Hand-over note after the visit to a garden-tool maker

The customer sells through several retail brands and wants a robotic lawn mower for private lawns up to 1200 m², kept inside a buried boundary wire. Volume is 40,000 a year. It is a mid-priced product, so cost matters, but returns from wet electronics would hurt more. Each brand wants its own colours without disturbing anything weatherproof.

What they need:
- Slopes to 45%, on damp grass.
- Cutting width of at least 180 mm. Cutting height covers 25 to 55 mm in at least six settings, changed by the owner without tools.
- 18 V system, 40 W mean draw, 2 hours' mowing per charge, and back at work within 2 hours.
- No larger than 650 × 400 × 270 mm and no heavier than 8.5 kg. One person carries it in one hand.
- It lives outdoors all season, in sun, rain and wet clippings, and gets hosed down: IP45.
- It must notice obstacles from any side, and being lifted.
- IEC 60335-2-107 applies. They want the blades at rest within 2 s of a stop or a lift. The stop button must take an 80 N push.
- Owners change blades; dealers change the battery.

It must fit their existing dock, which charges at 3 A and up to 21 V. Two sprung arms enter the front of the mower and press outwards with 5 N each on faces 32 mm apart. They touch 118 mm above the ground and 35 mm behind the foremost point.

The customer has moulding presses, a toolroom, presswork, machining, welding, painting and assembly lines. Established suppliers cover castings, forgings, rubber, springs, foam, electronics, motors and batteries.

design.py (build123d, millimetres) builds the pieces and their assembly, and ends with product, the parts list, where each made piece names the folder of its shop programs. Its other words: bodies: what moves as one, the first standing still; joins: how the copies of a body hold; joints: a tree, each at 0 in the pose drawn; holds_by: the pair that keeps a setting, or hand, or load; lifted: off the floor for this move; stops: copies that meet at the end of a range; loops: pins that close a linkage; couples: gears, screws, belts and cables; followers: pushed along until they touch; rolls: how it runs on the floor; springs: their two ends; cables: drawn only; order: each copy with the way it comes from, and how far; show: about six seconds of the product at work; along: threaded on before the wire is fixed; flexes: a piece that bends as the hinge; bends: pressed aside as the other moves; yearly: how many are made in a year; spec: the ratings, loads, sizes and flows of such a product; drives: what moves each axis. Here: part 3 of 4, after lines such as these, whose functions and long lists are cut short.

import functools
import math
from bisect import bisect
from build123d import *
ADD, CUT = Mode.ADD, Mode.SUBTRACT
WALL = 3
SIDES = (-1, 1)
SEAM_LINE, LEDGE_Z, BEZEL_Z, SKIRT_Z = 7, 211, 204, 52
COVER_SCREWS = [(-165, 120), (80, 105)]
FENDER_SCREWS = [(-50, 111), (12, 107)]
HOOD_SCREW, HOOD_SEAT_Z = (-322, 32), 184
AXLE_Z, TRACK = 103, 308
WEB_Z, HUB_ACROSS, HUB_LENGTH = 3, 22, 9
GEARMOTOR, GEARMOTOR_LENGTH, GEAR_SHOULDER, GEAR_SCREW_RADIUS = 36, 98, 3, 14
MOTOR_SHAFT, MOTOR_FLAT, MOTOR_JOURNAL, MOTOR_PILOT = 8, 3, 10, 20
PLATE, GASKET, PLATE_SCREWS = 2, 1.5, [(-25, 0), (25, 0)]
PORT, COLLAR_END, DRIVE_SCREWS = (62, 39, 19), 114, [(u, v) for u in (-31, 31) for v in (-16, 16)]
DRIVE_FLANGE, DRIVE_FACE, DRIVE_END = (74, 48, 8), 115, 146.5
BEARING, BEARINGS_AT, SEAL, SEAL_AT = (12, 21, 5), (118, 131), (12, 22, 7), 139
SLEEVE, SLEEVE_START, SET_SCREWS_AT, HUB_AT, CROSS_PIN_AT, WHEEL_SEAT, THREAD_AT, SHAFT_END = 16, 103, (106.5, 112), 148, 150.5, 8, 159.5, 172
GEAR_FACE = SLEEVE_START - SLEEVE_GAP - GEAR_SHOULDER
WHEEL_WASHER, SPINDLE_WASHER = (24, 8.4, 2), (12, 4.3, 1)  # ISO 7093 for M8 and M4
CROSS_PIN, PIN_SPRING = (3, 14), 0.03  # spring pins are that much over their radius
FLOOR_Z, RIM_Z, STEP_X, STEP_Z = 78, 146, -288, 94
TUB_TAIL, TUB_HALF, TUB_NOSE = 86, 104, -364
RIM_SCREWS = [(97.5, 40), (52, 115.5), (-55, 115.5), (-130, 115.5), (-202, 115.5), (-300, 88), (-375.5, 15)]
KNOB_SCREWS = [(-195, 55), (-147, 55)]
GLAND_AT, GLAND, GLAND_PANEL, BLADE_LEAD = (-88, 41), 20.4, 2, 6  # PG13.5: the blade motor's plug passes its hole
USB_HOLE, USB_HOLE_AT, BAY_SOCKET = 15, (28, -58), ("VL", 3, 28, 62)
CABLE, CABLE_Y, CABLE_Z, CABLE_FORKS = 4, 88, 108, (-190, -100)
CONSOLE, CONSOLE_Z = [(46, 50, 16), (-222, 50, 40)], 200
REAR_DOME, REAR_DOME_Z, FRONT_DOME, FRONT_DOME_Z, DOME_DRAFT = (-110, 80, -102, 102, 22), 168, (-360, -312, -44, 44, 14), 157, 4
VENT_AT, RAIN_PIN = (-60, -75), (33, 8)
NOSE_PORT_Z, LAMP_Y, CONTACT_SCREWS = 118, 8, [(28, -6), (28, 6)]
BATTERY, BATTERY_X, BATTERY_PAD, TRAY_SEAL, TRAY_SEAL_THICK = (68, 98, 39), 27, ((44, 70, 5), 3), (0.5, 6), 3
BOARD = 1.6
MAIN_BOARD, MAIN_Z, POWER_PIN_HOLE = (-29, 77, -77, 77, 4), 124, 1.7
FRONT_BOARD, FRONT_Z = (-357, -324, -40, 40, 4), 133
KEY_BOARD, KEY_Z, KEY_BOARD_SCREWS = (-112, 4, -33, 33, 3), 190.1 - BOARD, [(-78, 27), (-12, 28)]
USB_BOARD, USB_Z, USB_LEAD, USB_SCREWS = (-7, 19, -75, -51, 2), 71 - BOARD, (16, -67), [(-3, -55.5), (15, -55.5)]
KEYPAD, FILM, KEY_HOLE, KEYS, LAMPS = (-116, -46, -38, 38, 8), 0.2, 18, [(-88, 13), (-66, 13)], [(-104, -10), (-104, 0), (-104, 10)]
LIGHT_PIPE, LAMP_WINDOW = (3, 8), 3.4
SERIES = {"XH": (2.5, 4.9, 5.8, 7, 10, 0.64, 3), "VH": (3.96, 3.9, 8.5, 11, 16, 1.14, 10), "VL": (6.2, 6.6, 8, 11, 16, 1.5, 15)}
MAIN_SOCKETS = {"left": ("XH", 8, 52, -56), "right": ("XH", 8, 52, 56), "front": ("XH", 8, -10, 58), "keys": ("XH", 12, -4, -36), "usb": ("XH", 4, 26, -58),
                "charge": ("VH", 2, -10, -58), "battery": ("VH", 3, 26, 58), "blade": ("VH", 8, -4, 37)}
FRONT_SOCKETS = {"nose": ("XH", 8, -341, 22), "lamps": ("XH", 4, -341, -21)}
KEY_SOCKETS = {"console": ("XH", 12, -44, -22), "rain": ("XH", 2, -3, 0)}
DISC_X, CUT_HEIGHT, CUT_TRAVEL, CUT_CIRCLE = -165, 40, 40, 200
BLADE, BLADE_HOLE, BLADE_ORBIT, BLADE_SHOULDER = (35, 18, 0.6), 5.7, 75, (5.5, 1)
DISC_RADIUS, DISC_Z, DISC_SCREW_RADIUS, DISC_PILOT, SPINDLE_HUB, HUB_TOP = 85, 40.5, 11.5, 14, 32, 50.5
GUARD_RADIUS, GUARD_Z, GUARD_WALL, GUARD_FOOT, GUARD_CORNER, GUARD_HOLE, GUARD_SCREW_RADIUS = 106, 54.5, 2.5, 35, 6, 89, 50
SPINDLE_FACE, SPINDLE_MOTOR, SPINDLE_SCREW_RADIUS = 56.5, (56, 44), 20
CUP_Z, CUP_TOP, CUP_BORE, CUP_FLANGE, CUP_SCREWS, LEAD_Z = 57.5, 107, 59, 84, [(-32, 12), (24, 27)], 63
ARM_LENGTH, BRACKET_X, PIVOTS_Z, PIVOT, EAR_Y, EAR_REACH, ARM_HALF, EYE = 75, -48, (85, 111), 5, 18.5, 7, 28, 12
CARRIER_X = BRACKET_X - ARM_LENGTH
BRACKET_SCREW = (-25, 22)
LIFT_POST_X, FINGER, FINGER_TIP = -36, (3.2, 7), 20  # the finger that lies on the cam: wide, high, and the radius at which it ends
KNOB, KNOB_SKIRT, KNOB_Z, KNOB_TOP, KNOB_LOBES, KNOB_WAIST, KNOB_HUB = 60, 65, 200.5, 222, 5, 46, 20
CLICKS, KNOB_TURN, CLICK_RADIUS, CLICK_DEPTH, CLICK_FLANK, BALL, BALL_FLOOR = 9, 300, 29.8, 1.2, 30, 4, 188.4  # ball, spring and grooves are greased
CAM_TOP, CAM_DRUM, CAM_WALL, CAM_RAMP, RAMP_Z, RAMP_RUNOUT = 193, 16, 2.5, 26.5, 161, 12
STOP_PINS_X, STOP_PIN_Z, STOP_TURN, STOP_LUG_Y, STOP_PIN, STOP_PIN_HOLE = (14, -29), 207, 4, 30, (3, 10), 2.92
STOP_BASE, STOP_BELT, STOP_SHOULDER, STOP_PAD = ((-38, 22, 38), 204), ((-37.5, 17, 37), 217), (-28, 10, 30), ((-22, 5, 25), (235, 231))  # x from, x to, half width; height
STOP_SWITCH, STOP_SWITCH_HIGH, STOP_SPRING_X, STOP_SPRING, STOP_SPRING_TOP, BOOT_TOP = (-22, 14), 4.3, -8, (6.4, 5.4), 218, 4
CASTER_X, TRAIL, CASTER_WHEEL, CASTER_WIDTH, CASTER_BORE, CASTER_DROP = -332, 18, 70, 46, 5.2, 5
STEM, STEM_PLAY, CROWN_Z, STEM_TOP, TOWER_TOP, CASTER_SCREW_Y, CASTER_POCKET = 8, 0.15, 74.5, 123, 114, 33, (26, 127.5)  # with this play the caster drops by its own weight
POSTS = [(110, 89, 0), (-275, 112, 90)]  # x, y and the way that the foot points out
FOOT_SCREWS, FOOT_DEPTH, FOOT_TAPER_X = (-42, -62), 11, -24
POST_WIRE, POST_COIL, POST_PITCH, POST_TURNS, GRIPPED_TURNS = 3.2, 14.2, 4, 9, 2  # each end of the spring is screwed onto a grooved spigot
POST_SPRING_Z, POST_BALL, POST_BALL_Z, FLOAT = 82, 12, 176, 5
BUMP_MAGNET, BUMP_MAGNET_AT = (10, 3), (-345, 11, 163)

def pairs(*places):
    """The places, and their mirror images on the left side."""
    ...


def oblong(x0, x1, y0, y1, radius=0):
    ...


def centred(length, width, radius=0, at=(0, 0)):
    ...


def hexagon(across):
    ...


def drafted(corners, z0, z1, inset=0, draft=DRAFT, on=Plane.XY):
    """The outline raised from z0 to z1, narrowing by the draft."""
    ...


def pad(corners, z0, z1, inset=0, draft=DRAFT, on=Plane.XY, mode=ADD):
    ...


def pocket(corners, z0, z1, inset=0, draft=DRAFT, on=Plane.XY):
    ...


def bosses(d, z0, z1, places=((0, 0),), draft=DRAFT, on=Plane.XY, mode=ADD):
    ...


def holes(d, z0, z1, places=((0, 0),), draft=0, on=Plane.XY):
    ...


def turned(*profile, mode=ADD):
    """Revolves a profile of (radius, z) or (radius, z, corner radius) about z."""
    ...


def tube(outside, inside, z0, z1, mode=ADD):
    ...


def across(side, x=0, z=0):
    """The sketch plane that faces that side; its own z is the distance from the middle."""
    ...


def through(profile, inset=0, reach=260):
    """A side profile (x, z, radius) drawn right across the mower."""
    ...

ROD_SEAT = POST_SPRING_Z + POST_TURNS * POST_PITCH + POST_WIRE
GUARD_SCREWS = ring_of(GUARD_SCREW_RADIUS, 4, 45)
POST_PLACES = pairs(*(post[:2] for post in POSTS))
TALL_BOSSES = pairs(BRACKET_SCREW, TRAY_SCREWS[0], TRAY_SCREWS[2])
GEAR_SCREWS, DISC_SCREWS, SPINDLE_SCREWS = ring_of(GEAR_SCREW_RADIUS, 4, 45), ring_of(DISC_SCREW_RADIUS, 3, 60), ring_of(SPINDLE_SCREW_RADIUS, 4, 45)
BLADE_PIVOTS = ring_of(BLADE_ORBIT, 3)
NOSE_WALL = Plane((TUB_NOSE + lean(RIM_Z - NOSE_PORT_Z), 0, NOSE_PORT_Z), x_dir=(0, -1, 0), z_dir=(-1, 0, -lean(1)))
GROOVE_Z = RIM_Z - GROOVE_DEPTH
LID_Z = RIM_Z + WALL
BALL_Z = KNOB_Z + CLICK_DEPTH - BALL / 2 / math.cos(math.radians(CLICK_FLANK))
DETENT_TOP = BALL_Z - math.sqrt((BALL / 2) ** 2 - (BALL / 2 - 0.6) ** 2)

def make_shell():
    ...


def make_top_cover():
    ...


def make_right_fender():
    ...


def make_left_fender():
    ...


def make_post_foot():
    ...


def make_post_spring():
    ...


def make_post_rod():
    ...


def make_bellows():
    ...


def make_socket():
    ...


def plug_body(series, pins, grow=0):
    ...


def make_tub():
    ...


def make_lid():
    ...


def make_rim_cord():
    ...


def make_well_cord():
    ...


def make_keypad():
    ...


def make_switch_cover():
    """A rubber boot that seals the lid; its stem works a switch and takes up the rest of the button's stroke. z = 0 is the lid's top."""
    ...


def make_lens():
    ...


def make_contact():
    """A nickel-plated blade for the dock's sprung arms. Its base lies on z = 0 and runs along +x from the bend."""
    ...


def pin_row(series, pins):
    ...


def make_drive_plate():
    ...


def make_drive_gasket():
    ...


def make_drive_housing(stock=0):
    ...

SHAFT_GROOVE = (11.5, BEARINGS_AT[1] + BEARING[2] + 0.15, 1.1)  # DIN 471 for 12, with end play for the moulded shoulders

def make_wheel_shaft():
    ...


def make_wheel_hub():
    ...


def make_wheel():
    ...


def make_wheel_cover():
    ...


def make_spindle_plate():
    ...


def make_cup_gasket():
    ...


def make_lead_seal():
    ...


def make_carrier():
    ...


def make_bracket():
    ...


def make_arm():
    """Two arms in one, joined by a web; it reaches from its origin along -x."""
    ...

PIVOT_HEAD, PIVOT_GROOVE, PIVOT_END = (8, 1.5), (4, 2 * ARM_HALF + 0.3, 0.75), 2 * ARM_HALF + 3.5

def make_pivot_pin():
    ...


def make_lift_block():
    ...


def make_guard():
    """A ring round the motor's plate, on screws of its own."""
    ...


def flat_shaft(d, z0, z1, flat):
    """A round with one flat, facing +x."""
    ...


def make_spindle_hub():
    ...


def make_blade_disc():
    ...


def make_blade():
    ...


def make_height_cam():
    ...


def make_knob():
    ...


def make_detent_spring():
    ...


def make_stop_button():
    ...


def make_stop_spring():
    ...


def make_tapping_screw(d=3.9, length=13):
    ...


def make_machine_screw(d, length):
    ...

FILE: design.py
def make_blade_screw():
    d, high = BLADE_SHOULDER
    with BuildPart() as screw:
        turned((0, high - 10), (1.5, high - 10), (2, high - 9.5), (2, 0), (d / 2, 0), (d / 2, high), (5, high), (5, high + 1.2), (3, high + 2.5), (0, high + 2.5))
        for long, wide in ((4, 0.8), (0.8, 4)):
            pocket(centred(long, wide), high + 2.5, high + 0.6, 0, 0)
    return screw.part


def make_set_screw():
    with BuildPart() as screw:
        turned((0, -5), (1.5, -5), (2, -4.5), (2, 0), (0, 0))
        pocket([(x, y, 0) for x, y, _r in hexagon(2)], 0, -2, 0, 0)
    return screw.part


def make_nut(d, across_flats, high, collar=0):
    with BuildPart() as nut:
        pad([(x, y, 0) for x, y, _r in hexagon(across_flats)], 0, high, 0, 0)
        if collar:
            bosses(across_flats - 0.8, high, high + collar, draft=20)
        holes(d, 0, high + collar)
    return nut.part


def make_ring(outside, inside, high):
    """Washers and bearing rings."""
    with BuildPart() as ring:
        tube(outside, inside, 0, high)
    return ring.part


def make_insert():
    with BuildPart() as insert:
        tube(5, 4, -8, 0)
    return insert.part


def make_round(d, length, edge=0.2):
    """Disc magnets, light pipes, parallel pins and the vent."""
    with BuildPart() as part:
        turned((0, 0), (d / 2 - edge, 0), (d / 2, edge), (d / 2, length - edge), (d / 2 - edge, length), (0, length))
    return part.part


def make_clip(groove, outside, thick):
    """E-clips and the circlip; the gap faces -y."""
    with BuildPart() as clip:
        tube(outside, groove, 0, thick)
        pocket(oblong(-groove * 0.4, groove * 0.4, -outside, 0) if groove < 10 else oblong(-1.6, 1.6, -outside, 0), 0, thick, 0, 0)
    return clip.part


def make_spring_pin(d, length):
    with BuildPart() as part:
        turned((d * 0.3, 0), (d / 2 - 0.2, 0), (d / 2 + PIN_SPRING, 0.6), (d / 2 + PIN_SPRING, length - 0.6), (d / 2 - 0.2, length), (d * 0.3, length))
        pocket(oblong(-0.2, 0.2, 0, d), 0, length, 0, 0)
    return part.part


def make_shaft_seal():
    shaft, outside, width = SEAL[0] / 2, SEAL[1] / 2, SEAL[2]
    with BuildPart() as seal:
        turned((shaft, 0), (outside, 0), (outside, width - 0.6), (outside - 0.4, width), (outside - 1.4, width), (outside - 1.4, 1.6), (shaft + 2, 1.6), (shaft + 2, width - 1),
               (shaft + 0.8, width - 1), (shaft, width - 2), (shaft, width - 2.4), (shaft + 0.9, 1.2), (shaft, 0.5))
    return seal.part


FLANGED_BUSH_BORE = 8  # shaft diameter
FLANGED_BUSH_OD = 10  # housing bore
FLANGED_BUSH_L = 7.5  # length in all, flange included
FLANGED_BUSH_FLANGE = 15  # flange diameter
FLANGED_BUSH_T = 1  # flange thickness
FLANGED_BUSH_CH = 0.8  # length of the lead-in outside


def make_flanged_bush_bush():
    with BuildPart() as bush:
        with Locations((0, 0, FLANGED_BUSH_T - FLANGED_BUSH_L)):
            Cylinder(FLANGED_BUSH_OD / 2, FLANGED_BUSH_L, align=(Align.CENTER, Align.CENTER, Align.MIN))
        chamfer(bush.edges().filter_by(GeomType.CIRCLE).sort_by(Axis.Z)[0], FLANGED_BUSH_CH, FLANGED_BUSH_CH * math.tan(math.radians(30)), reference=bush.faces().filter_by(GeomType.CYLINDER)[0])
        Cylinder(FLANGED_BUSH_FLANGE / 2, FLANGED_BUSH_T, align=(Align.CENTER, Align.CENTER, Align.MIN))
        Cylinder(FLANGED_BUSH_BORE / 2, 3 * FLANGED_BUSH_L, mode=Mode.SUBTRACT)
        rims = bush.edges().filter_by(GeomType.CIRCLE)
        chamfer(rims.group_by(Axis.Z)[-1].sort_by(SortBy.RADIUS)[0], 0.3 * FLANGED_BUSH_T)
        fillet(rims.group_by(Axis.Z)[-1].sort_by(SortBy.RADIUS)[-1], 0.2 * FLANGED_BUSH_T)
    return bush.part


def make_gland():
    """With its sealing ring, which lies on z = 0."""
    with BuildPart() as gland:
        turned((0, -8), (GLAND / 2, -8), (GLAND / 2, 0), (12, 0), (12, 1), (10.1, 1), (10.1, 7.5), (11.5, 7.5), (11.5, 22, 6), (7, 27), (0, 27))
        for low, high in ((1, 6.5), (7.5, 17)):
            pad(hexagon(24), low, high, 0, 0)
        holes(BLADE_LEAD, -8, 27)
    return gland.part


def make_ball():
    with BuildPart() as ball:
        Sphere(BALL / 2)
    return ball.part


def make_led():
    with BuildPart() as led:
        turned((0, 0), (2.9, 0), (2.9, 1), (2.5, 1), (2.5, 8.6, 2.4), (0, 8.6))
        for x in (-1.25, 1.25):
            pad(centred(0.5, 0.5, 0, (x, 0)), 0, -4, 0, 0)
    return led.part


SOLDER_TAG_HOLE = 3.2  # screw hole
SOLDER_TAG_RING = 5.5  # ring's outside diameter
SOLDER_TAG_T = 0.3  # sheet thickness
SOLDER_TAG_BEND = 4.5  # from the screw to the bend
SOLDER_TAG_TAIL = 7.5  # from the bend to the tail's end
SOLDER_TAG_WIDE = 3  # tail width
SOLDER_TAG_EYE = 1.4  # wire eye
SOLDER_TAG_ANGLE = 0  # the tail's rise from flat


def make_solder_tag_tag():
    with BuildPart() as tag:
        Cylinder(SOLDER_TAG_RING / 2, SOLDER_TAG_T, align=(Align.CENTER, Align.CENTER, Align.MIN))
        with Locations((SOLDER_TAG_BEND / 2, 0, SOLDER_TAG_T / 2)):
            Box(SOLDER_TAG_BEND, SOLDER_TAG_WIDE, SOLDER_TAG_T)
        with Locations(Location((SOLDER_TAG_BEND, 0, SOLDER_TAG_T / 2), (90, 0, 0))):
            Cylinder(SOLDER_TAG_T / 2, SOLDER_TAG_WIDE)  # rounds the bend
        with Locations(Location((SOLDER_TAG_BEND, 0, SOLDER_TAG_T / 2), (0, -SOLDER_TAG_ANGLE, 0))):
            with Locations(((SOLDER_TAG_TAIL - SOLDER_TAG_WIDE / 2) / 2, 0, 0)):
                Box(SOLDER_TAG_TAIL - SOLDER_TAG_WIDE / 2, SOLDER_TAG_WIDE, SOLDER_TAG_T)
            with Locations((SOLDER_TAG_TAIL - SOLDER_TAG_WIDE / 2, 0, 0)):
                Cylinder(SOLDER_TAG_WIDE / 2, SOLDER_TAG_T)
                Cylinder(SOLDER_TAG_EYE / 2, 3 * SOLDER_TAG_T, mode=Mode.SUBTRACT)
        Cylinder(SOLDER_TAG_HOLE / 2, 3 * SOLDER_TAG_T, mode=Mode.SUBTRACT)
    return tag.part


def make_motor_case(d, length, screw, places, seam):
    """A motor's case behind its mounting face, with a pilot and tapped holes."""
    with BuildPart() as case:
        turned((0, -length), (d / 2 - 1.5, -length), (d / 2, 1.5 - length), (d / 2, -seam - 0.5), (d / 2 - 0.5, -seam), (d / 2, 0.5 - seam), (d / 2, 0), (MOTOR_PILOT / 2, 0),
               (MOTOR_PILOT / 2, PLATE - 0.4), (MOTOR_PILOT / 2 - 0.4, PLATE), (0, PLATE))
        holes(MOTOR_JOURNAL + 0.06, PLATE, -20.5)
        holes(screw, 0, -2 * screw - 1, places)
    return case.part


def make_motor_shaft(shoulder, end, tapped=0):
    with BuildPart() as shaft:
        bosses(MOTOR_JOURNAL, -20, shoulder, draft=0)
        add(flat_shaft(MOTOR_SHAFT - 0.02, shoulder, end, MOTOR_FLAT))
        if tapped:
            holes(4, end, end - tapped)
    return shaft.part


def make_battery():
    with BuildPart() as pack:
        pad(centred(*BATTERY[:2], 4), 0, BATTERY[2], 0, 0)
        fillet(pack.edges().filter_by(Plane.XY), 3)
    return pack.part


def pin_rods(series, pins, z0, z1, grow=0):
    side = SERIES[series][5] + grow
    return [drafted(centred(side, side, 0, (x, 0)), z0, z1, 0, 0) for x in pin_row(series, pins)]


def make_header(series, pins):
    width, high = SERIES[series][2:4]
    with BuildPart() as header:
        pad(plug_body(series, pins), 0, high, 0, 0)
        pocket(plug_body(series, pins, -0.8), 2, high, 0, 0)
        pocket(centred(1.6, 2, 0, (0, width / 2)), 3, high, 0, 0)  # keyway
        add(pin_rods(series, pins, 2, high))
    return header.part


def make_bay_socket():
    """It snaps into the floor of the tub, whose inner face lies on z = 2."""
    series, pins = BAY_SOCKET[:2]
    end = plug_body(series, pins)[0][0]
    with BuildPart() as socket:
        add(make_header(series, pins))
        pad(plug_body(series, pins, 2), 0, 2, 0, 0)
        for side in SIDES:
            add(through([(side * end, 2 + WALL, 0), (side * (end + 0.6), 2 + WALL, 0), (side * end, 6 + WALL, 0)], reach=2))
    return socket.part


def make_plug(series, pins):
    width, socket, high = SERIES[series][2:5]
    with BuildPart() as plug:
        pad(plug_body(series, pins, -0.78), 2, high, 0, 0)
        pad(plug_body(series, pins), socket + 1.5, high, 0, 0)
        pad(centred(1.4, 1.6, 0, (0, width / 2 - 0.8)), 3.5, high, 0, 0)
        add(pin_rods(series, pins, 2, high, 1), mode=CUT)
    return plug.part


# ---- Where the pieces go ----
FLIP = Rot(180, 0, 0)
DECK_AT, CASTER_AT = Pos(DISC_X, 0, 0), Pos(CASTER_X, 0, 0)
DRIVES = [Location(across(side, 0, AXLE_Z)) for side in SIDES]

POST_FRAMES = [Pos(x, side * y, 0) * Rot(0, 0, side * way) for x, y, way in POSTS for side in SIDES]
CASTER_AXLE = (CASTER_X + TRAIL, 0, CASTER_WHEEL / 2)
PIVOT_AXES = [(x, 0, z) for z in PIVOTS_Z for x in (BRACKET_X, CARRIER_X)] + [CASTER_AXLE]
PIVOT_FRAMES = [Pos(x, -ARM_HALF - 0.1, z) * Rot(-90, 0, 0) for x, _y, z in PIVOT_AXES]
NOSE_FRAMES = [Location(NOSE_WALL) * Rot(0, 0, turn) for turn in (0, 180)]
POST_BEND_Z = (POST_SPRING_Z + ROD_SEAT) / 2
POST_LEAN = math.degrees(math.asin(FLOAT / (POST_BALL_Z - POST_BEND_Z)))
ARM_SWING = math.degrees(math.asin(CUT_TRAVEL / 2 / ARM_LENGTH))
SOCKETS = {name: (series, pins, Pos(x, y, MAIN_Z + BOARD)) for name, (series, pins, x, y) in MAIN_SOCKETS.items()}
SOCKETS |= {name: (series, pins, Pos(x, y, z) * FLIP) for hanging, z in ((FRONT_SOCKETS, FRONT_Z), (KEY_SOCKETS, KEY_Z), ({"bay": BAY_SOCKET}, FLOOR_Z + WALL + 2)) for name, (series, pins, x, y) in hanging.items()}


def at(places, z, turn=Pos()):
    return [Pos(x, y, z) * turn for x, y in places]


M3_NUT = 2.4
TAG_PLACES = [Location(NOSE_WALL) * Pos(side * CONTACT_SCREWS[0][0], CONTACT_SCREWS[0][1], -WALL - M3_NUT - SOLDER_TAG_T) * Rot(0, 0, 90 - 90 * side) for side in SIDES]
TAG_PLACES += at(pairs(RAIN_PIN), CONSOLE_Z - WALL - SOLDER_TAG_T, Rot(0, 0, 180))
CONTACT_NUTS = [Location(NOSE_WALL) * Pos(side * u, v, -WALL) * FLIP for side in SIDES for u, v in CONTACT_SCREWS] + [place * FLIP for place in TAG_PLACES[:2]]  # each tag lies between two nuts
BOARD_SCREWS = at(TALL_BOSSES, MAIN_Z + BOARD) + at(pairs((CASTER_X, CASTER_SCREW_Y)), FRONT_Z + BOARD) + at(pairs(*KEY_BOARD_SCREWS), KEY_Z, FLIP) + at(USB_SCREWS, USB_Z, FLIP)


def on_drives(places, z, turn=Pos()):
    return [drive * place for drive in DRIVES for place in at(places, z, turn)]


def sockets_of(series, pins):
    return [place for kind, count, place in SOCKETS.values() if (kind, count) == (series, pins)]


def named(piece, *numbers):
    return [f"{piece}-{n}" for n in numbers]


def some(piece, count, first=1):
    return named(piece, *range(first, first + count))


def ones(*pieces, n=1):
    return [f"{piece}-{n}" for piece in pieces]


def connector(name, part):
    """The copy of the socket or plug of that name."""
    kind = SOCKETS[name][:2]
    return f"{part} {kind[0]}{kind[1]}-{[n for n, s in SOCKETS.items() if s[:2] == kind].index(name) + 1}"


def made(material, finish, **more):
    return {"material": material, "finish": finish, **more}


def unit(name, material, finish, grams, **more):
    return {"bought": name, "material": material, "finish": finish, "grams": grams, **more}


def tapped(d, pitch, places, z0, z1):
    return [{"male": False, "d": d, "pitch": pitch, "from": [x, y, z0], "to": [x, y, z1]} for x, y in places]


BLACK, GREY, WHITE = "#1c1c1e plastic", "#3c3d40 plastic", "#f1f1ee plastic"
MADE = {
    "Shell": made("ASA", BLACK), "Top cover": made("ASA", WHITE), "Left fender": made("ASA", BLACK), "Right fender": made("ASA", BLACK),
    "Post foot": made("PA6-GF30", BLACK), "Post spring": made("stainless steel 304", "stainless steel"), "Post rod": made("PA6-GF30", BLACK),
    "Bellows": made("rubber EPDM", "black rubber"), "Socket": made("rubber EPDM", "black rubber"),
    "Tub": made("ABS", BLACK), "Lid": made("ASA", BLACK), "Battery cover": made("ABS", BLACK), "Battery seal": made("foam", "black rubber"), "Battery pad": made("foam", "black rubber"),
    "Keypad": made("PET", "#26272b plastic"), "Switch cover": made("silicone", "black rubber"), "Lens": made("PC", "clear"), "Contact": made("phosphor bronze", "nickel"),
    "Main board": made("FR4", "green plastic"), "Front board": made("FR4", "green plastic"), "Key board": made("FR4", "green plastic"), "USB board": made("FR4", "green plastic"),
    "Drive plate": made("galvanised steel DX51D", "zinc steel"), "Drive gasket": made("foam", "black rubber"), "Drive housing": made("PA6-GF30", BLACK),
    "Wheel shaft": made("stainless steel 420", "stainless steel", threads=[{"male": True, "d": 8, "pitch": 1.25, "from": [0, 0, SHAFT_END], "to": [0, 0, THREAD_AT + 0.5]}]),
    "Wheel hub": made("sintered steel", "zinc steel"), "Wheel": made("ASA", BLACK), "Wheel cover": made("ASA", BLACK),
    "Spindle plate": made("galvanised steel DX51D", "zinc steel"), "Cup gasket": made("foam", "black rubber"), "Lead seal": made("rubber EPDM", "black rubber"), "Carrier": made("PA6-GF30", BLACK),
    "Bracket": made("PA6-GF30", BLACK), "Arm": made("PA6-GF30", BLACK), "Pivot pin": made("stainless steel 304", "stainless steel"), "Lift block": made("PA6-GF30", BLACK), "Guard": made("PP", BLACK),
    "Spindle hub": made("sintered steel", "zinc steel"), "Blade disc": made("PA6-GF30", BLACK), "Blade": made("stainless steel 420", "stainless steel"),
    "Height cam": made("acetal (POM)", WHITE), "Knob": made("ASA", WHITE), "Detent spring": made("stainless steel 304", "stainless steel"),
    "Stop button": made("ASA", "#b8182a plastic"), "Stop spring": made("stainless steel 304", "stainless steel"),
    "Caster housing": made("PA6-GF30", BLACK), "Caster stem": made("stainless steel 304", "stainless steel"), "Caster fork": made("PA6-GF30", BLACK), "Caster wheel": made("PP", BLACK)}
WHEEL_MOTOR = "brushless planetary gear motor 36 mm, 18 V 15 W, 100:1, 30 rpm, 2.5 N m, with Hall encoder"
BLADE_MOTOR = "brushless motor 56 mm, 18 V 40 W, 2500 rpm, sealed ball bearings, with Hall encoder"
# Gear, set, motor, spindle, disc and blade screws all carry a thread-locking patch.
STANDARD = {
    "TAPPING 3.9x13": ("Lid screw", "Foot screw", "Tray screw", "Drive screw", "Plate screw", "Bracket screw", "Block screw", "Cam screw", "Caster screw", "Cover screw", "Cup screw", "Guard screw"),
    "TAPPING 3.9x16": ("Fender screw",), "ISO2338 3x10": ("Stop pin",), "TAPPING 2.9x9.5": ("Board screw",), "ISO7045 M3x6": ("Gear screw", "Rain pin"),
    "ISO7045 M4x8": ("Thread-locked motor screw",), "ISO7045 M4x10": ("Disc screw",), "ISO7045 M4x12": ("Thread-locked spindle screw",), "ISO4032 M3": ("Contact nut", "Rain nut"), "ISO7040 M8": ("Wheel nut",),
    "ISO4026 M4x5": ("Set screw",), "INSERT M4x8": ("Insert",), "DIN6799 4": ("Pivot clip",), "DIN6799 7": ("Stem clip",), "LED 5": ("Headlight LED",),
    "MAGNET 10x3": ("Bump magnet",), "MAGNET 6x3": ("Lift magnet",), "BALL 4": ("Detent ball",)}
STAINLESS = ("Pivot clip", "Stem clip", "Stop pin", "Rain pin", "Disc screw", "Thread-locked spindle screw")
WHEEL_BEARING = "sealed deep groove ball bearing 6801-2RS, 12 x 21 x 5"
GLAND_NAME = "nylon screw gland PG13.5 with sealing ring and locknut, for cables of 6 to 12 mm, IP68"
UNITS = {
    "Wheel motor": unit(WHEEL_MOTOR, "steel", "zinc steel", 500, threads=tapped(3, 0.5, GEAR_SCREWS, 0, -6)), "Wheel motor shaft": unit(WHEEL_MOTOR, "steel", "steel", 18),
    "Blade motor": unit(BLADE_MOTOR, "steel", "aluminium", 450, threads=tapped(4, 0.7, SPINDLE_SCREWS, 0, -8)),
    "Blade motor shaft": unit(BLADE_MOTOR, "steel", "steel", 17, threads=tapped(4, 0.7, [(0, 0)], SPINDLE_FACE - DISC_Z - 0.5, SPINDLE_FACE - DISC_Z - 13.5)),
    "Battery": unit("lithium-ion battery pack 18 V 5.0 Ah (20 V max), 5S2P, with protection board and thermistor", "ABS", "#24456e plastic", 680),
    "Blade screw": unit("blade screw M4 x 10 with a shoulder 5.5 x 1", "stainless steel", "stainless steel", 2.4, threads=[{"male": True, "d": 4, "pitch": 0.7, "from": [0, 0, 0], "to": [0, 0, -9]}]),
    "Inner ring": unit(WHEEL_BEARING, "steel", "steel", 2), "Outer ring": unit(WHEEL_BEARING, "steel", "steel", 4),
    "Contact screw": {"bought": "ISO7045 M3x12", "material": "brass", "finish": "nickel"},
    "Wheel washer": unit("large washer ISO7093 M8, 24 x 2, zinc steel", "mild steel", "zinc steel", 6.2),
    "Spindle washer": unit("large washer ISO7093 M4, 12 x 1, stainless", "stainless steel", "stainless steel", 0.8),
    "Cable gland": unit(GLAND_NAME, "pa6", "light grey plastic", 12.6, threads=[{"male": True, "d": GLAND, "pitch": 1.41, "from": [0, 0, 0], "to": [0, 0, -8]}]),
    "Gland nut": unit(GLAND_NAME, "pa6", "light grey plastic", 2.2, threads=tapped(GLAND, 1.41, [(0, 0)], 0, 6)),
    "Shaft seal": unit("rotary shaft seal 12 x 22 x 7, type AS, nbr", "rubber", "black rubber", 4.1),
    "Shaft circlip": unit("shaft circlip DIN 471 12 x 1, groove 11.5 x 1.1", "spring steel", "blackened spring steel", 0.5, flexible=True),
    "Cross pin": unit("slotted spring pin ISO 8752 3 x 14, heavy duty", "spring steel", "blackened spring steel", 0.5),
    "Light pipe": unit("round light pipe 3 x 8", "PC", "clear", 0.07),
    "Caster bush": unit("flanged plain bush 8 x 10 x 7.5, flange 15, plastic", "filled pa6 with solid lubricant", GREY, 0.45),
    "Rim cord": unit("silicone foam cord 5 mm, joined to a ring", "foam", "#d9d9d4 plastic", 12), "Well cord": unit("silicone foam cord 5 mm, joined to a short ring", "foam", "#d9d9d4 plastic", 4.5),
    "Vent": unit("self-adhesive vent membrane 10 mm", "fabric", WHITE, 0.1), "Solder tag": unit("solder tag M3, straight", "brass, tinned", "tinned", 0.105)}
for series, pins, _place in SOCKETS.values():
    rating = f"{series}, {pins} pins, {SERIES[series][6]} A"
    UNITS[f"Header {series}{pins}"] = unit(f"{'snap-in panel' if series == 'VL' else 'board'} connector {rating}", "tinned brass in PA6", WHITE, pins / 7)
    UNITS[f"Plug {series}{pins}"] = unit(f"keyed crimp plug {rating}", "tinned brass in PA6", WHITE, pins / 7)

UP, DOWN, AHEAD, BACK, LEFT, RIGHT = [0, 0, 1], [0, 0, -1], [-1, 0, 0], [1, 0, 0], [0, -1, 0], [0, 1, 0]
WHEELS = (("left wheel", 1, LEFT), ("right wheel", 2, RIGHT))
WHEEL_PARTS = ("Wheel motor shaft", "Wheel shaft", "Shaft circlip", "Cross pin", "Wheel hub", "Wheel", "Wheel washer", "Wheel nut", "Wheel cover")
SHELL_PARTS = [*ones("Shell", "Top cover", "Left fender", "Right fender"), *some("Socket", 4), *some("Bump magnet", 2), *some("Cover screw", 6), *some("Fender screw", 4)]
ARM_PARTS = [[f"Arm-{n}", *some("Pivot pin", 2, 2 * n - 1), *some("Pivot clip", 2, 2 * n - 1)] for n in (1, 2)]
DECK_PARTS = [*ones("Carrier", "Lead seal", "Cup gasket", "Spindle plate", "Blade motor", "Guard", "Lift block"), *some("Thread-locked motor screw", 4), *some("Cup screw", 4), *some("Guard screw", 4), *some("Block screw", 2)]
DISC_PARTS = [*ones("Blade motor shaft", "Spindle hub", "Spindle washer", "Thread-locked spindle screw", "Blade disc"), *some("Disc screw", 3), *some("Insert", 3), *some("Blade screw", 3)]
DECK_SHIFT = [FINGER_TIP - CAM_RAMP - 0.5, 0, 0]  # so far ahead, the finger is clear of the cam


def put(copies, way=None, travel=30, **more):
    return {"put": copies if isinstance(copies, list) else [copies], **({"from": way, "travel": travel} if way else {}), **more}


def group(name, *steps):
    return {"group": name, "steps": list(steps)}


def drive_steps(name, n, out):
    """A wheel drive is built aside, and goes into the tub as one sealed unit. The shaft is pressed into the inner bearing over a tube that reaches through the housing's empty nose;
    the outer bearing is pressed on by both its rings while the shaft stands on its sleeve. The motor comes last, and takes no force of the press."""
    inward, (motor, rotor, plate, shaft, housing, clip, seal, gasket) = [-v for v in out], ones(
        "Wheel motor", "Wheel motor shaft", "Drive plate", "Wheel shaft", "Drive housing", "Shaft circlip", "Shaft seal", "Drive gasket", n=n)
    return [group(f"{name} motor", put([motor, rotor]), put(plate, out), put(some("Gear screw", 4, 4 * n - 3), out)),
            group(f"{name} drive", put(housing), put(ones("Inner ring", "Outer ring", n=2 * n - 1), inward), put(shaft, inward, 80), put(ones("Inner ring", "Outer ring", n=2 * n), out, 45),
                  put(clip, out, 45), put(seal, out, 45), put(f"Cross pin-{n}", BACK), put(gasket, inward),
                  put(f"@{name} motor", inward), put(some("Plate screw", 2, 2 * n - 1), inward), put(some("Set screw", 2, 2 * n - 1), UP)),
            put(f"@{name} drive", out, 130), put(some("Drive screw", 4, 4 * n - 3), out)]


def wheel_steps(n, out):
    """The nut is drawn to 8 N m."""
    return [put(copy, out, 45) for copy in ones("Wheel hub", "Wheel", "Wheel washer", "Wheel nut", "Wheel cover", n=n)]


def post_steps(n):
    screwed = {"lead": POST_PITCH, "at": [*POST_PLACES[n - 1], POST_SPRING_Z]}
    return [group(f"post {n}", put(f"Post foot-{n}"), *(put(copy, UP, 3 * POST_PITCH, **screwed) for copy in ones("Post spring", "Post rod", n=n)), put(f"Bellows-{n}", UP, 110)),
            put(f"@post {n}", path=[[0, 0, -130]]), put(some("Foot screw", 2, 2 * n - 1), DOWN)]


def lead(d, *points, finish="black rubber"):
    """A cable through (x, y, z, direction), on the chassis unless a body is named first."""
    return {"d": d, "finish": finish, "through": [[p[0], list(p[1:4]), list(p[4])] if isinstance(p[0], str) else ["chassis", list(p[:3]), list(p[3])] for p in points]}


def plug_end(name, pin=1):
    """The end of a cable, at one of the middle contacts of that plug."""
    series, pins, place = SOCKETS[name]
    return (*(place * Pos(pin_row(series, pins)[pins // 2 - pin], 0, SERIES[series][4])).position, DOWN)


def side_lead(side, name):
    x, y, _z, _way = plug_end(name)
    return lead(CABLE, (GEARMOTOR / 2, side * 10, AXLE_Z, BACK), (x - 2, side * 45, AXLE_Z, (0, side, 0)), (x, side * 68, AXLE_Z + 4, (0, side, 0.4)), (x, side * 88, 135, UP),
                (x, (y + side * 88) / 2, 152, (0, -side, 0)), plug_end(name))


def lamp_lead(k):
    """One of the four wires from the headlights to their plug."""
    series, pins, place = SOCKETS["lamps"]
    end, y, x = (place * Pos(pin_row(series, pins)[k], 0, SERIES[series][4])).position, SIDES[k // 2] * LAMP_Y + SIDES[k % 2] * 1.25, TUB_NOSE + 7
    return lead(1, (x, y, NOSE_PORT_Z, BACK), (x + 4.5, y - 4, NOSE_PORT_Z - 1.5 - 1.3 * k, (0.1, -1, -0.3)), (end.X - 3, end.Y + 1, NOSE_PORT_Z - 2 - 1.3 * k, (1, -0.5, 0.2)), (*end, UP),
                finish="red plastic" if k % 2 else "black rubber")


def rain_lead(side):
    series, pins, place = SOCKETS["rain"]
    end = (place * Pos(side * SERIES[series][0] / 2, 0, SERIES[series][4])).position
    return lead(1.2, (RAIN_PIN[0] - 10, side * RAIN_PIN[1], CONSOLE_Z - WALL - 1, (-1, 0, -0.4)), (12, side * 5, KEY_Z - 4, (-0.4, 0, -1)), (end.X + 5, side * 2, end.Z - 6 + side, AHEAD), (*end, UP))


def charge_lead(side):
    row = CABLE_Y - side
    return lead(2, (TUB_NOSE + 4.3 + M3_NUT, side * (CONTACT_SCREWS[0][0] + 10), NOSE_PORT_Z - 6, BACK), (-340, side * 43, 106, (1, 0, -0.1)), *([(-305, 20, 104, (0.3, -1, 0))] if side > 0 else []), (-285, -50 + side * 3, 106, (1, -0.8, 0)),
                (-225, -row, CABLE_Z, BACK), (-80, -row, CABLE_Z, BACK), (-50, -row, 135, (0.3, 0, 1)), (-28 - side, -70 + side * 2, 158, (1, 0.8, 0)), plug_end("charge", side > 0),
                finish="red plastic" if side > 0 else "black rubber")


product = {
    "name": "Robotic lawn mower 1200",
    "yearly": 40000,
    "pieces": {**{name: {"folder": name.lower().replace(" ", "_"), **entry} for name, entry in MADE.items()},
               **{name: {"bought": size, **({"finish": "stainless steel"} if name in STAINLESS else {})} for size, names in STANDARD.items() for name in names}, **UNITS},
    "bodies": {
        "chassis": ["Tub-1"],
        **{name: [*ones(*WHEEL_PARTS, n=n), *some("Set screw", 2, 2 * n - 1), *some("Inner ring", 2, 2 * n - 1)] for name, n, _out in WHEELS},
        "lower arm": ARM_PARTS[0], "upper arm": ARM_PARTS[1], "deck": DECK_PARTS, "disc": DISC_PARTS,
        **{f"blade {n}": [f"Blade-{n}"] for n in (1, 2, 3)},
        "knob": ones("Knob", "Height cam", "Cam screw"),
        "detent": ["Detent ball-1"],
        "stop button": ["Stop button-1", *some("Stop pin", 4)],
        "caster": [*ones("Caster fork", "Caster stem", "Stem clip", "Lift magnet"), *ones("Pivot pin", "Pivot clip", n=5)],
        "caster wheel": ["Caster wheel-1"],
        # Each bellows also grips its foot and bends with the spring; here it moves with the rod
        **{f"post {n}": [f"Post rod-{n}", f"Bellows-{n}"] for n in (1, 2, 3, 4)},
        "shell": SHELL_PARTS},
    "joins": [
        # The bearings' journals are ground to j5, a light push fit, and drawn at their nominal size
        *([a, b, "press"] for n in (1, 2, 3, 4) for a, b in ((f"Outer ring-{n}", f"Drive housing-{(n + 1) // 2}"), (f"Inner ring-{n}", f"Wheel shaft-{(n + 1) // 2}"), (f"Socket-{n}", "Shell-1"),
                                                             (f"Bellows-{n}", f"Post rod-{n}"))),
        # The springs are screwed on, tight in the grooves of their spigots
        *([*ones("Post spring", end, n=n), "press"] for n in (1, 2, 3, 4) for end in ("Post foot", "Post rod")),
        *([*ones(a, b, n=n), how] for n in (1, 2) for a, b, how in (("Shaft seal", "Drive housing", "press"), ("Cross pin", "Wheel shaft", "press"), ("Wheel cover", "Wheel", "snap"),
                                                                   ("Shaft circlip", "Wheel shaft", "snap"), ("Headlight LED", "Lens", "glue"))),
        *([f"{a}-{n}", b, how] for n in (1, 2) for a, b, how in (("Bump magnet", "Shell-1", "glue"), ("Lens", "Tub-1", "glue"), ("Switch cover", "Lid-1", "snap"),
                                                                ("Caster bush", "Caster housing-1", "press"))),
        *([copy, "Stop button-1", "press"] for copy in some("Stop pin", 4)),
        # The knurled inserts are set in hot
        *([f"Insert-{n}", "Blade disc-1", "press"] for n in (1, 2, 3)),
        *([f"Pivot clip-{n}", f"Pivot pin-{n}", "snap"] for n in range(1, 6)),
        *([connector(name, "Header"), f"{board} board-1", "solder"] for board, names in (("Main", MAIN_SOCKETS), ("Front", FRONT_SOCKETS), ("Key", KEY_SOCKETS)) for name in names),
        [connector("bay", "Header"), "Tub-1", "snap"],
        # Plugs hold by their contacts and a catch, and come off by hand
        *([connector(name, "Plug"), connector(name, "Header"), "press"] for name in SOCKETS),
        ["Caster stem-1", "Caster fork-1", "press"], ["Stem clip-1", "Caster stem-1", "snap"], ["Lift magnet-1", "Caster stem-1", "glue"],
        # What passes through a wall of the dry room is bedded in sealant
        *([copy, "Tub-1", "glue"] for copy in some("Contact", 2) + some("Contact screw", 4)), *([copy, "Lid-1", "glue"] for copy in some("Rain pin", 2) + some("Light pipe", 3)),
        *([f"Contact screw-{n}", f"Contact-{(n + 1) // 2}", "solder"] for n in (1, 2, 3, 4)),
        ["Keypad-1", "Lid-1", "glue"], ["Vent-1", "Lid-1", "glue"], ["Battery pad-1", "Tub-1", "glue"], ["Battery seal-1", "Battery cover-1", "glue"]],
    "joints": [
        *({"name": name, "type": "hinge", "on": "chassis", "moves": name, "at": [0, out[1] * TRACK / 2, AXLE_Z], "axis": LEFT} for name, _n, out in WHEELS),
        {"name": "cutting height", "type": "hinge", "on": "chassis", "moves": "knob", "at": [DISC_X, 0, KNOB_Z], "axis": DOWN, "range": [-KNOB_TURN / 2, KNOB_TURN / 2], "holds_by": ["Detent ball-1", "Knob-1"]},
        {"name": "detent", "type": "slide", "on": "chassis", "moves": "detent", "at": [DISC_X + CLICK_RADIUS, 0, BALL_Z], "axis": DOWN, "range": [0, BALL_Z + BALL / 2 - KNOB_Z]},
        {"name": "deck lift", "type": "hinge", "on": "chassis", "moves": "upper arm", "at": PIVOT_AXES[2], "axis": RIGHT, "range": [-ARM_SWING, ARM_SWING]},
        {"name": "lower arm", "type": "hinge", "on": "chassis", "moves": "lower arm", "at": PIVOT_AXES[0], "axis": RIGHT, "range": [-ARM_SWING, ARM_SWING]},
        {"name": "deck", "type": "hinge", "on": "upper arm", "moves": "deck", "at": PIVOT_AXES[3], "axis": RIGHT, "range": [-ARM_SWING, ARM_SWING]},
        {"name": "blade disc", "type": "hinge", "on": "deck", "moves": "disc", "at": [DISC_X, 0, DISC_Z], "axis": UP},
        *({"name": f"blade {n}", "type": "hinge", "on": "disc", "moves": f"blade {n}", "at": [DISC_X + x, y, CUT_HEIGHT], "axis": UP} for n, (x, y) in enumerate(BLADE_PIVOTS, 1)),
        {"name": "stop", "type": "hinge", "on": "chassis", "moves": "stop button", "at": [STOP_PINS_X[0], 0, STOP_PIN_Z], "axis": LEFT, "range": [0, STOP_TURN]},
        {"name": "caster", "type": "turn-slide", "on": "chassis", "moves": "caster", "at": [CASTER_X, 0, STEP_Z], "axis": DOWN, "range": {"slide": [0, CASTER_DROP]}, "lifted": True},
        {"name": "caster wheel", "type": "hinge", "on": "caster", "moves": "caster wheel", "at": CASTER_AXLE, "axis": LEFT},
        # The posts bend every way; here they give along the mower only
        *({"name": f"post {n}", "type": "hinge", "on": "chassis", "moves": f"post {n}", "at": [x, y, POST_BEND_Z], "axis": RIGHT, "range": [-POST_LEAN, POST_LEAN], "flexes": f"Post spring-{n}"}
          for n, (x, y) in enumerate(POST_PLACES, 1)),
        {"name": "shell", "type": "hinge", "on": "post 1", "moves": "shell", "at": [*POST_PLACES[0], POST_BALL_Z], "axis": RIGHT, "range": [-POST_LEAN, POST_LEAN]}],
    "loops": [{"between": ["lower arm", "deck"], "at": PIVOT_AXES[1], "axis": RIGHT},
              *({"between": [f"post {n}", "shell"], "at": [*POST_PLACES[n - 1], POST_BALL_Z], "type": "ball"} for n in (2, 3, 4))],
    "stops": [*({"joint": "cutting height", "at": side * KNOB_TURN / 2, "between": ["Knob-1", "Lid-1"]} for side in SIDES),
              *({"joint": "stop", "at": angle, "between": ["Stop pin-3", "Lid-1"]} for angle in (0, STOP_TURN)),
              *({"joint": "post 1", "at": side * POST_LEAN, "between": ["Shell-1", "Lid-1"]} for side in SIDES),
              {"joint": "caster.slide", "at": 0, "between": ["Caster fork-1", "Caster bush-1"]}, {"joint": "caster.slide", "at": CASTER_DROP, "between": ["Stem clip-1", "Caster bush-2"]}],
    # The lift block's finger only lies on the cam's ramp by the deck's weight, so the deck can ride up over a bump; here it is tied to the knob by a mean ratio
    "couples": [{"follows": "deck lift", "drive": "cutting height", "ratio": 2 * ARM_SWING / KNOB_TURN, "between": ["Lift block-1", "Height cam-1"]}],
    "followers": [{"joint": "detent", "between": ["Detent ball-1", "Knob-1"], "toward": -1}],
    "springs": [{"copy": "Detent spring-1", "from": ["chassis", [DISC_X + CLICK_RADIUS, 0, BALL_FLOOR]], "to": ["detent", [DISC_X + CLICK_RADIUS, 0, DETENT_TOP]]},
                {"copy": "Stop spring-1", "from": ["chassis", [STOP_SPRING_X, 0, CONSOLE_Z]], "to": ["stop button", [STOP_SPRING_X, 0, STOP_SPRING_TOP]]},
                *({"copy": f"Post spring-{n}", "from": ["chassis", [x, y, POST_SPRING_Z]], "to": [f"post {n}", [x, y, ROD_SEAT]]} for n, (x, y) in enumerate(POST_PLACES, 1))],
    "bends": [*([f"Switch cover-{n}", "Stop button-1"] for n in (1, 2)), *([f"Bellows-{n}", f"Post foot-{n}"] for n in (1, 2, 3, 4))],
    "rolls": {"along": AHEAD, "wheels": [["left wheel", "Wheel-1"], ["right wheel", "Wheel-2"], ["caster wheel", "Caster wheel-1"]]},
    "drives": [*({"joint": name, "by": ones("Wheel motor", "Wheel motor shaft", n=n), "rated": 2.5, "peak": 5, "speed": 180} for name, n, _out in WHEELS),
               {"joint": "blade disc", "by": ["Blade motor-1", "Blade motor shaft-1"], "rated": 0.15, "peak": 0.3, "speed": 15000}],
    # Rails: battery 18 V (sold as 20 V, 21 V when full), fused at 10 A, through the main switch (a MOSFET that the power key turns on and the processor holds) to the three motor drivers;
    #   3.3 V 0.6 A to logic and sensors from a step-down converter, which the battery or the dock feeds; 3 A from the dock's charger, at the battery's voltage, through the nose contacts to the charge switch.
    # Wheel motors (1.7 A peak): one three-phase driver each. Blade motor (5 A peak): a controller and six MOSFETs. Three phases, three Hall lines and their supply share an 8-core cable.
    # Stop button: two switches on the key board. Either one, or a broken core, clears a latch that cuts all three drives and shorts their windings until the start key is pressed; the disc stands within 1 s.
    #   Keys, lamps and rain pins share that 12-core cable.
    # Front board: boundary coils, bump and lift sensors and the headlights, on one 8-core cable. USB board: 4 cores.
    # The battery's lead carries the thermistor too, and is unplugged in its bay. The lid's cable has a loop, so that the lid can be laid aside.
    "cables": [
        side_lead(-1, "left"), side_lead(1, "right"),
        lead(BLADE_LEAD, ("deck", DISC_X, SPINDLE_MOTOR[0] / 2, LEAD_Z, RIGHT), ("deck", DISC_X, CUP_FLANGE / 2 + 1, LEAD_Z, RIGHT), ("deck", -142, 65, LEAD_Z + 3, (1, 0, 0.25)), (-102, 52, 88, (1, -0.7, 0.7)),
             (*GLAND_AT, GROOVE_Z - WALL - 28, UP), (*GLAND_AT, RIM_Z + 2, UP), (-46, 39, 178, BACK), plug_end("blade")),
        lead(CABLE, plug_end("bay"), (14, 64, 53, AHEAD), (0, BATTERY[1] / 2, 53, LEFT), finish="red plastic"),
        lead(CABLE, (*BAY_SOCKET[2:], FLOOR_Z + WALL + 2, UP), (27, 78, 107, (0, 1, 1)), (26, 88, 141, UP), (26, 73, 157, LEFT), plug_end("battery"), finish="red plastic"),
        lead(3, (*USB_LEAD, USB_Z + BOARD + 1.5, (1, 0.6, 0)), (USB_HOLE_AT[0], USB_HOLE_AT[1] - 2, 84, UP), (27, -74, 108, (0, -0.8, 1)), (26, -88, 135, UP), (26, -73, 151, RIGHT), plug_end("usb")),
        lead(CABLE, plug_end("nose"), (-326, FRONT_SOCKETS["nose"][3], CABLE_Z, BACK), (-290, 40, CABLE_Z, (1, 0.8, 0)), (-225, CABLE_Y, CABLE_Z, BACK), (-80, CABLE_Y, CABLE_Z, BACK), (-50, CABLE_Y, 135, (0.3, 0, 1)),
             (-28, 70, 156, (1, -0.8, 0)), plug_end("front")),
        lead(CABLE, plug_end("console"), (-28, -6, 160, (1, 0.8, 0)), (12, 16, 158, BACK), (38, -10, 158, LEFT), (14, -35, 156, AHEAD), plug_end("keys")),
        *map(charge_lead, SIDES), *map(lamp_lead, range(4)), *map(rain_lead, SIDES)],
    "order": [
        put("Tub-1"), put("Battery pad-1", DOWN), put(connector("bay", "Header"), UP),
        put(some("Lens", 2), AHEAD), put(some("Headlight LED", 2), BACK, 9),
        *(step for n in (1, 2) for step in (group(f"contact {n}", put(f"Contact-{n}"), put(some("Contact screw", 2, 2 * n - 1), AHEAD)), put(f"@contact {n}", AHEAD))),
        put(some("Contact nut", 4), BACK, 9), put(some("Solder tag", 2), BACK, 8), put(some("Contact nut", 2, 5), BACK, 8),
        *(step for name, n, out in WHEELS for step in drive_steps(name, n, out)),
        group("spindle", put(ones("Blade motor", "Blade motor shaft")), put("Spindle plate-1", DOWN), put(some("Thread-locked motor screw", 4), DOWN)),
        group("disc", put("Blade disc-1"), put(some("Insert", 3), DOWN)),
        group("deck", put("Carrier-1"), put("Lead seal-1", DOWN), put("Cup gasket-1", DOWN), put("@spindle", DOWN, 60), put(some("Cup screw", 4), DOWN), put("Guard-1", DOWN), put(some("Guard screw", 4), DOWN),
              put("Lift block-1", UP), put(some("Block screw", 2), UP),
              put(some("Arm", 2), BACK), put(named("Pivot pin", 2, 4), LEFT, 65), put(named("Pivot clip", 2, 4), UP, 8), put("Bracket-1", BACK), put(named("Pivot pin", 1, 3), LEFT, 65), put(named("Pivot clip", 1, 3), UP, 8),
              put("Spindle hub-1", DOWN), put("Spindle washer-1", DOWN), put("Thread-locked spindle screw-1", DOWN), put("@disc", DOWN), put(some("Disc screw", 3), DOWN), put(some("Blade", 3), DOWN), put(some("Blade screw", 3), DOWN)),
        # The gland and the lead's seal come threaded on the blade motor's lead; here they are put in alone
        put("Cable gland-1", DOWN), put("Gland nut-1", UP), put("@deck", DOWN, 110),
        group("main board", put("Main board-1"), put([connector(name, "Header") for name in MAIN_SOCKETS], UP)),
        group("front board", put("Front board-1"), *(put([connector(name, part) for name in FRONT_SOCKETS], DOWN) for part in ("Header", "Plug"))),
        put(["@main board"], UP), put("@front board", UP), put(some("Board screw", 8), UP), put([connector(name, "Plug") for name in MAIN_SOCKETS], UP),
        put("USB board-1", DOWN), put(some("Board screw", 2, 13), DOWN), put(["Rim cord-1", "Well cord-1"], UP),
        group("key board", put("Key board-1"), *(put([connector(name, part) for name in KEY_SOCKETS], DOWN) for part in ("Header", "Plug"))),
        group("lid", put("Lid-1"), put(some("Light pipe", 3), UP), put(["Keypad-1", "Vent-1", *some("Switch cover", 2), *some("Rain pin", 2)], UP), put(some("Solder tag", 2, 3), DOWN), put(some("Rain nut", 2), DOWN),
              put("@key board", DOWN), put(some("Board screw", 4, 9), DOWN), put(["Detent spring-1", "Stop spring-1"], UP), put("Detent ball-1", UP), put("Knob-1", UP), put("Height cam-1", DOWN),
              put("Cam screw-1", DOWN, 70), put("Stop button-1", UP), put(named("Stop pin", 1, 3), LEFT), put(named("Stop pin", 2, 4), RIGHT)),
        # The lid goes straight down on its cords while the deck stands ahead on its fixture; then the deck is slid back over the cam and screwed fast
        put("@lid", UP, 60, aside=dict.fromkeys(["Bracket-1", *ARM_PARTS[0], *ARM_PARTS[1], *DECK_PARTS, *DISC_PARTS, *some("Blade", 3)], DECK_SHIFT)), put(some("Lid screw", 18), UP),
        put(some("Bracket screw", 2), DOWN),
        # The battery goes in with the mower on its back
        put(["Battery-1", connector("bay", "Plug")], DOWN), group("tray", put("Battery cover-1"), put("Battery seal-1", UP)), put("@tray", DOWN, 50), put(some("Tray screw", 8), DOWN),
        group("caster", put("Caster fork-1"), put("Caster stem-1", DOWN, 60), put("Caster wheel-1", DOWN, 60), put("Pivot pin-5", LEFT, 65), put("Pivot clip-5", DOWN, 8)),
        group("swivel", put("Caster housing-1"), put("Caster bush-1", DOWN), put("Caster bush-2", UP), put("@caster", DOWN, 40), put("Stem clip-1", RIGHT), put("Lift magnet-1", UP)),
        put("@swivel", DOWN, 45), put(some("Caster screw", 2), DOWN),
        *(step for n in (1, 2, 3, 4) for step in post_steps(n)),
        *(step for _name, n, out in WHEELS for step in wheel_steps(n, out)),
        group("shell", put("Shell-1"), put([*some("Socket", 4), *some("Bump magnet", 2)], DOWN), put(["Left fender-1", "Right fender-1"], UP), put("Top cover-1", UP, 60),
              put([*some("Cover screw", 6), *some("Fender screw", 4)], DOWN)),
        put("@shell", UP, 200)],
    "show": [{"move": {"cutting height": 150}, "seconds": 1}, {"move": {"cutting height": -75}, "seconds": 1}, {"light": True, "seconds": 0.3}, {"move": {"blade disc": 720}, "seconds": 0.7},
             {"move": {"roll": 600, "blade disc": 4320}, "seconds": 2, "steady": True}, {"move": {"post 1": POST_LEAN}, "seconds": 0.3}, {"move": {"post 1": 0, "roll": 400, "caster.turn": 180, "blade disc": 5760}, "seconds": 0.9},
             {"move": {"stop": STOP_TURN}, "seconds": 0.4}],
    "spec": {"size": [560, 350, 240], "grams": 7500, "volts": 18, "watts": 40, "ip": 45, "run_hours": 2,
             "work": [{"drive": "cutting height", "by": "hand", "out": "deck lift", "travel": 2 * ARM_SWING}],
             "loads": [{"on": "Stop button-1", "newtons": 80, "way": DOWN, "at": [sum(STOP_PAD[0][:2]) / 2, 0, sum(STOP_PAD[1]) / 2]}, *({"joint": name, "newton_metres": 5} for name, _n, _out in WHEELS)]}}

if __name__ == "__main__":
    screw, long_screw, small_screw, nut = make_tapping_screw(), make_tapping_screw(length=16), make_tapping_screw(2.9, 9.5), make_nut(3, 5.5, M3_NUT)
    m3x6, m3x12, m4x8, m4x10, m4x12 = (make_machine_screw(d, length) for d, length in ((3, 6), (3, 12), (4, 8), (4, 10), (4, 12)))
    foot, coil, rod, bellows, socket = make_post_foot(), make_post_spring(), make_post_rod(), make_bellows(), make_socket()
    plate, drive_gasket, housing, shaft, hub, wheel, cap = make_drive_plate(), make_drive_gasket(), make_drive_housing(), make_wheel_shaft(), make_wheel_hub(), make_wheel(), make_wheel_cover()
    gearmotor, output = make_motor_case(GEARMOTOR, GEARMOTOR_LENGTH, 3, GEAR_SCREWS, 41), make_motor_shaft(GEAR_SHOULDER, 16)
    inner, outer, washer, lock_nut = make_ring(14.9, BEARING[0], BEARING[2]), make_ring(BEARING[1], 15, BEARING[2]), make_ring(*WHEEL_WASHER), make_nut(8, 13, 6.8, 2.4)
    grub, circlip, seal, cross_pin = make_set_screw(), make_clip(SHAFT_GROOVE[0], 15.1, 1), make_shaft_seal(), make_spring_pin(*CROSS_PIN)
    arm, pivot, pivot_clip, blade, blade_screw, insert = make_arm(), make_pivot_pin(), make_clip(4, 9, 0.7), make_blade(), make_blade_screw(), make_insert()
    boot, lens, led, contact, tag, bush, magnet, hinge_pin = make_switch_cover(), make_lens(), make_led(), make_contact(), make_solder_tag_tag(), make_flanged_bush_bush(), make_round(*BUMP_MAGNET), make_round(*STOP_PIN, 0.3)
    assembly = Compound(children=[
        Pos() * make_tub(),  # Tub-1
        Pos() * make_lid(),  # Lid-1
        Pos() * make_rim_cord(),  # Rim cord-1
        Pos() * make_well_cord(),  # Well cord-1
        *[place * screw for place in at(pairs(*RIM_SCREWS, *KNOB_SCREWS), LID_Z)],  # Lid screw
        Pos(*GLAND_AT, GROOVE_Z - WALL) * FLIP * make_gland(),  # Cable gland-1
        Pos(*GLAND_AT, GROOVE_Z - WALL + GLAND_PANEL) * make_nut(GLAND, 27, 6),  # Gland nut-1
        Pos(*VENT_AT, REAR_DOME_Z) * make_round(10, 0.3, 0.05),  # Vent-1
        Pos() * make_shell(),  # Shell-1
        Pos() * make_top_cover(),  # Top cover-1
        Pos() * make_left_fender(),  # Left fender-1
        Pos() * make_right_fender(),  # Right fender-1
        *[place * screw for place in at(pairs(HOOD_SCREW), HOOD_SEAT_Z - WALL, FLIP) + at(pairs(*COVER_SCREWS), LEDGE_Z - WALL, FLIP)],  # Cover screw

        *[place * long_screw for place in at(pairs(*FENDER_SCREWS), LEDGE_Z - WALL, FLIP)],  # Fender screw
        *[place * magnet for place in at(pairs(BUMP_MAGNET_AT[:2]), BUMP_MAGNET_AT[2])],  # Bump magnet
        *[place * socket for place in POST_FRAMES],  # Socket
        *[place * foot for place in POST_FRAMES],  # Post foot
        *[place * coil for place in POST_FRAMES],  # Post spring
        *[place * rod for place in POST_FRAMES],  # Post rod
        *[place * bellows for place in POST_FRAMES],  # Bellows
        *[place * Pos(x, 0, FLOOR_Z - 3.5) * FLIP * screw for place in POST_FRAMES for x in FOOT_SCREWS],  # Foot screw
        *[place * Pos(0, 0, GEAR_FACE) * gearmotor for place in DRIVES],  # Wheel motor
        *[place * Pos(0, 0, GEAR_FACE) * Rot(0, 0, 90) * output for place in DRIVES],  # Wheel motor shaft
        *[place * Pos(0, 0, GEAR_FACE) * plate for place in DRIVES],  # Drive plate
        *[place * m3x6 for place in on_drives(GEAR_SCREWS, GEAR_FACE + PLATE)],  # Gear screw
        *[place * screw for place in on_drives(PLATE_SCREWS, GEAR_FACE, FLIP)],  # Plate screw
        *[place * Pos(0, 0, DRIVE_FACE - GASKET) * drive_gasket for place in DRIVES],  # Drive gasket
        *[place * housing for place in DRIVES],  # Drive housing
        *[place * screw for place in on_drives(DRIVE_SCREWS, DRIVE_FACE + 3.5)],  # Drive screw
        *[place * Pos(0, 0, z) * inner for place in DRIVES for z in BEARINGS_AT],  # Inner ring
        *[place * Pos(0, 0, z) * outer for place in DRIVES for z in BEARINGS_AT],  # Outer ring
        *[place * shaft for place in DRIVES],  # Wheel shaft
        *[place * Pos(0, MOTOR_FLAT + 5, z) * Rot(-90, 0, 0) * grub for place in DRIVES for z in SET_SCREWS_AT],  # Set screw
        *[place * Pos(0, 0, SHAFT_GROOVE[1]) * circlip for place in DRIVES],  # Shaft circlip
        *[place * Pos(0, 0, SEAL_AT + SEAL[2]) * FLIP * seal for place in DRIVES],  # Shaft seal
        *[place * Pos(-CROSS_PIN[1] / 2, 0, CROSS_PIN_AT) * Rot(0, 90, 0) * cross_pin for place in DRIVES],  # Cross pin
        *[place * Pos(0, 0, HUB_AT) * hub for place in DRIVES],  # Wheel hub
        *[place * Pos(0, 0, TRACK / 2) * wheel for place in DRIVES],  # Wheel
        *[place * Pos(0, 0, TRACK / 2 + WEB_Z + WALL) * washer for place in DRIVES],  # Wheel washer
        *[place * Pos(0, 0, TRACK / 2 + WEB_Z + WALL + WHEEL_WASHER[2]) * lock_nut for place in DRIVES],  # Wheel nut
        *[place * Pos(0, 0, TRACK / 2) * cap for place in DRIVES],  # Wheel cover
        Pos() * make_bracket(),  # Bracket-1
        *[place * screw for place in at(pairs(BRACKET_SCREW), FLOOR_Z - WALL, FLIP)],  # Bracket screw
        *[Pos(BRACKET_X, 0, z) * arm for z in PIVOTS_Z],  # Arm
        *[place * pivot for place in PIVOT_FRAMES],  # Pivot pin
        *[place * Pos(0, 0, PIVOT_GROOVE[1]) * Rot(0, 0, 180 * (k < 4)) * pivot_clip for k, place in enumerate(PIVOT_FRAMES)],  # Pivot clip
        DECK_AT * make_carrier(),  # Carrier-1
        DECK_AT * make_lead_seal(),  # Lead seal-1
        DECK_AT * Pos(0, 0, SPINDLE_FACE) * make_cup_gasket(),  # Cup gasket-1
        DECK_AT * Pos(0, 0, SPINDLE_FACE - PLATE) * make_spindle_plate(),  # Spindle plate-1
        DECK_AT * Pos(0, 0, SPINDLE_FACE) * FLIP * make_motor_case(*SPINDLE_MOTOR, 4, SPINDLE_SCREWS, 8),  # Blade motor-1
        DECK_AT * Pos(0, 0, SPINDLE_FACE) * FLIP * make_motor_shaft(SPINDLE_FACE - HUB_TOP, SPINDLE_FACE - DISC_Z - 0.5, 14),  # Blade motor shaft-1
        *[DECK_AT * place * m4x8 for place in at(SPINDLE_SCREWS, SPINDLE_FACE - PLATE, FLIP)],  # Thread-locked motor screw
        DECK_AT * make_guard(),  # Guard-1
        *[DECK_AT * place * screw for place in at(GUARD_SCREWS, GUARD_Z, FLIP)],  # Guard screw
        *[DECK_AT * place * screw for place in at(pairs(*CUP_SCREWS), SPINDLE_FACE - PLATE, FLIP)],  # Cup screw
        DECK_AT * make_lift_block(),  # Lift block-1
        *[DECK_AT * place * screw for place in at(pairs(CUP_SCREWS[0]), CUP_TOP + WALL)],  # Block screw
        DECK_AT * make_spindle_hub(),  # Spindle hub-1
        DECK_AT * Pos(0, 0, DISC_Z - SPINDLE_WASHER[2]) * make_ring(*SPINDLE_WASHER),  # Spindle washer-1
        DECK_AT * Pos(0, 0, DISC_Z - SPINDLE_WASHER[2]) * FLIP * m4x12,  # Thread-locked spindle screw-1
        DECK_AT * make_blade_disc(),  # Blade disc-1
        *[DECK_AT * place * m4x10 for place in at(DISC_SCREWS, DISC_Z, FLIP)],  # Disc screw
        *[DECK_AT * place * insert for place in at(BLADE_PIVOTS, CUT_HEIGHT + BLADE_SHOULDER[1], FLIP)],  # Insert
        *[DECK_AT * Rot(0, 0, 120 * k) * Pos(BLADE_ORBIT, 0, CUT_HEIGHT) * blade for k in range(3)],  # Blade
        *[DECK_AT * place * blade_screw for place in at(BLADE_PIVOTS, CUT_HEIGHT + BLADE_SHOULDER[1], FLIP)],  # Blade screw
        DECK_AT * make_knob(),  # Knob-1
        DECK_AT * make_height_cam(),  # Height cam-1
        Pos(DISC_X, 0, CAM_TOP - WALL) * FLIP * screw,  # Cam screw-1
        Pos(DISC_X + CLICK_RADIUS, 0, BALL_Z) * make_ball(),  # Detent ball-1
        Pos(DISC_X + CLICK_RADIUS, 0, BALL_FLOOR) * make_detent_spring(),  # Detent spring-1
        Pos() * make_stop_button(),  # Stop button-1
        Pos(STOP_SPRING_X, 0, CONSOLE_Z) * make_stop_spring(),  # Stop spring-1
        *[Location(across(side, x, STOP_PIN_Z)) * Pos(0, 0, STOP_LUG_Y - 2.5) * hinge_pin for x in STOP_PINS_X for side in SIDES],  # Stop pin
        *[place * boot for place in at(pairs(STOP_SWITCH), CONSOLE_Z)],  # Switch cover
        Pos(0, 0, CONSOLE_Z - FILM) * make_keypad(),  # Keypad-1
        *[place * make_round(LIGHT_PIPE[0] - 0.04, LIGHT_PIPE[1]) for place in at(LAMPS, CONSOLE_Z, FLIP)],  # Light pipe
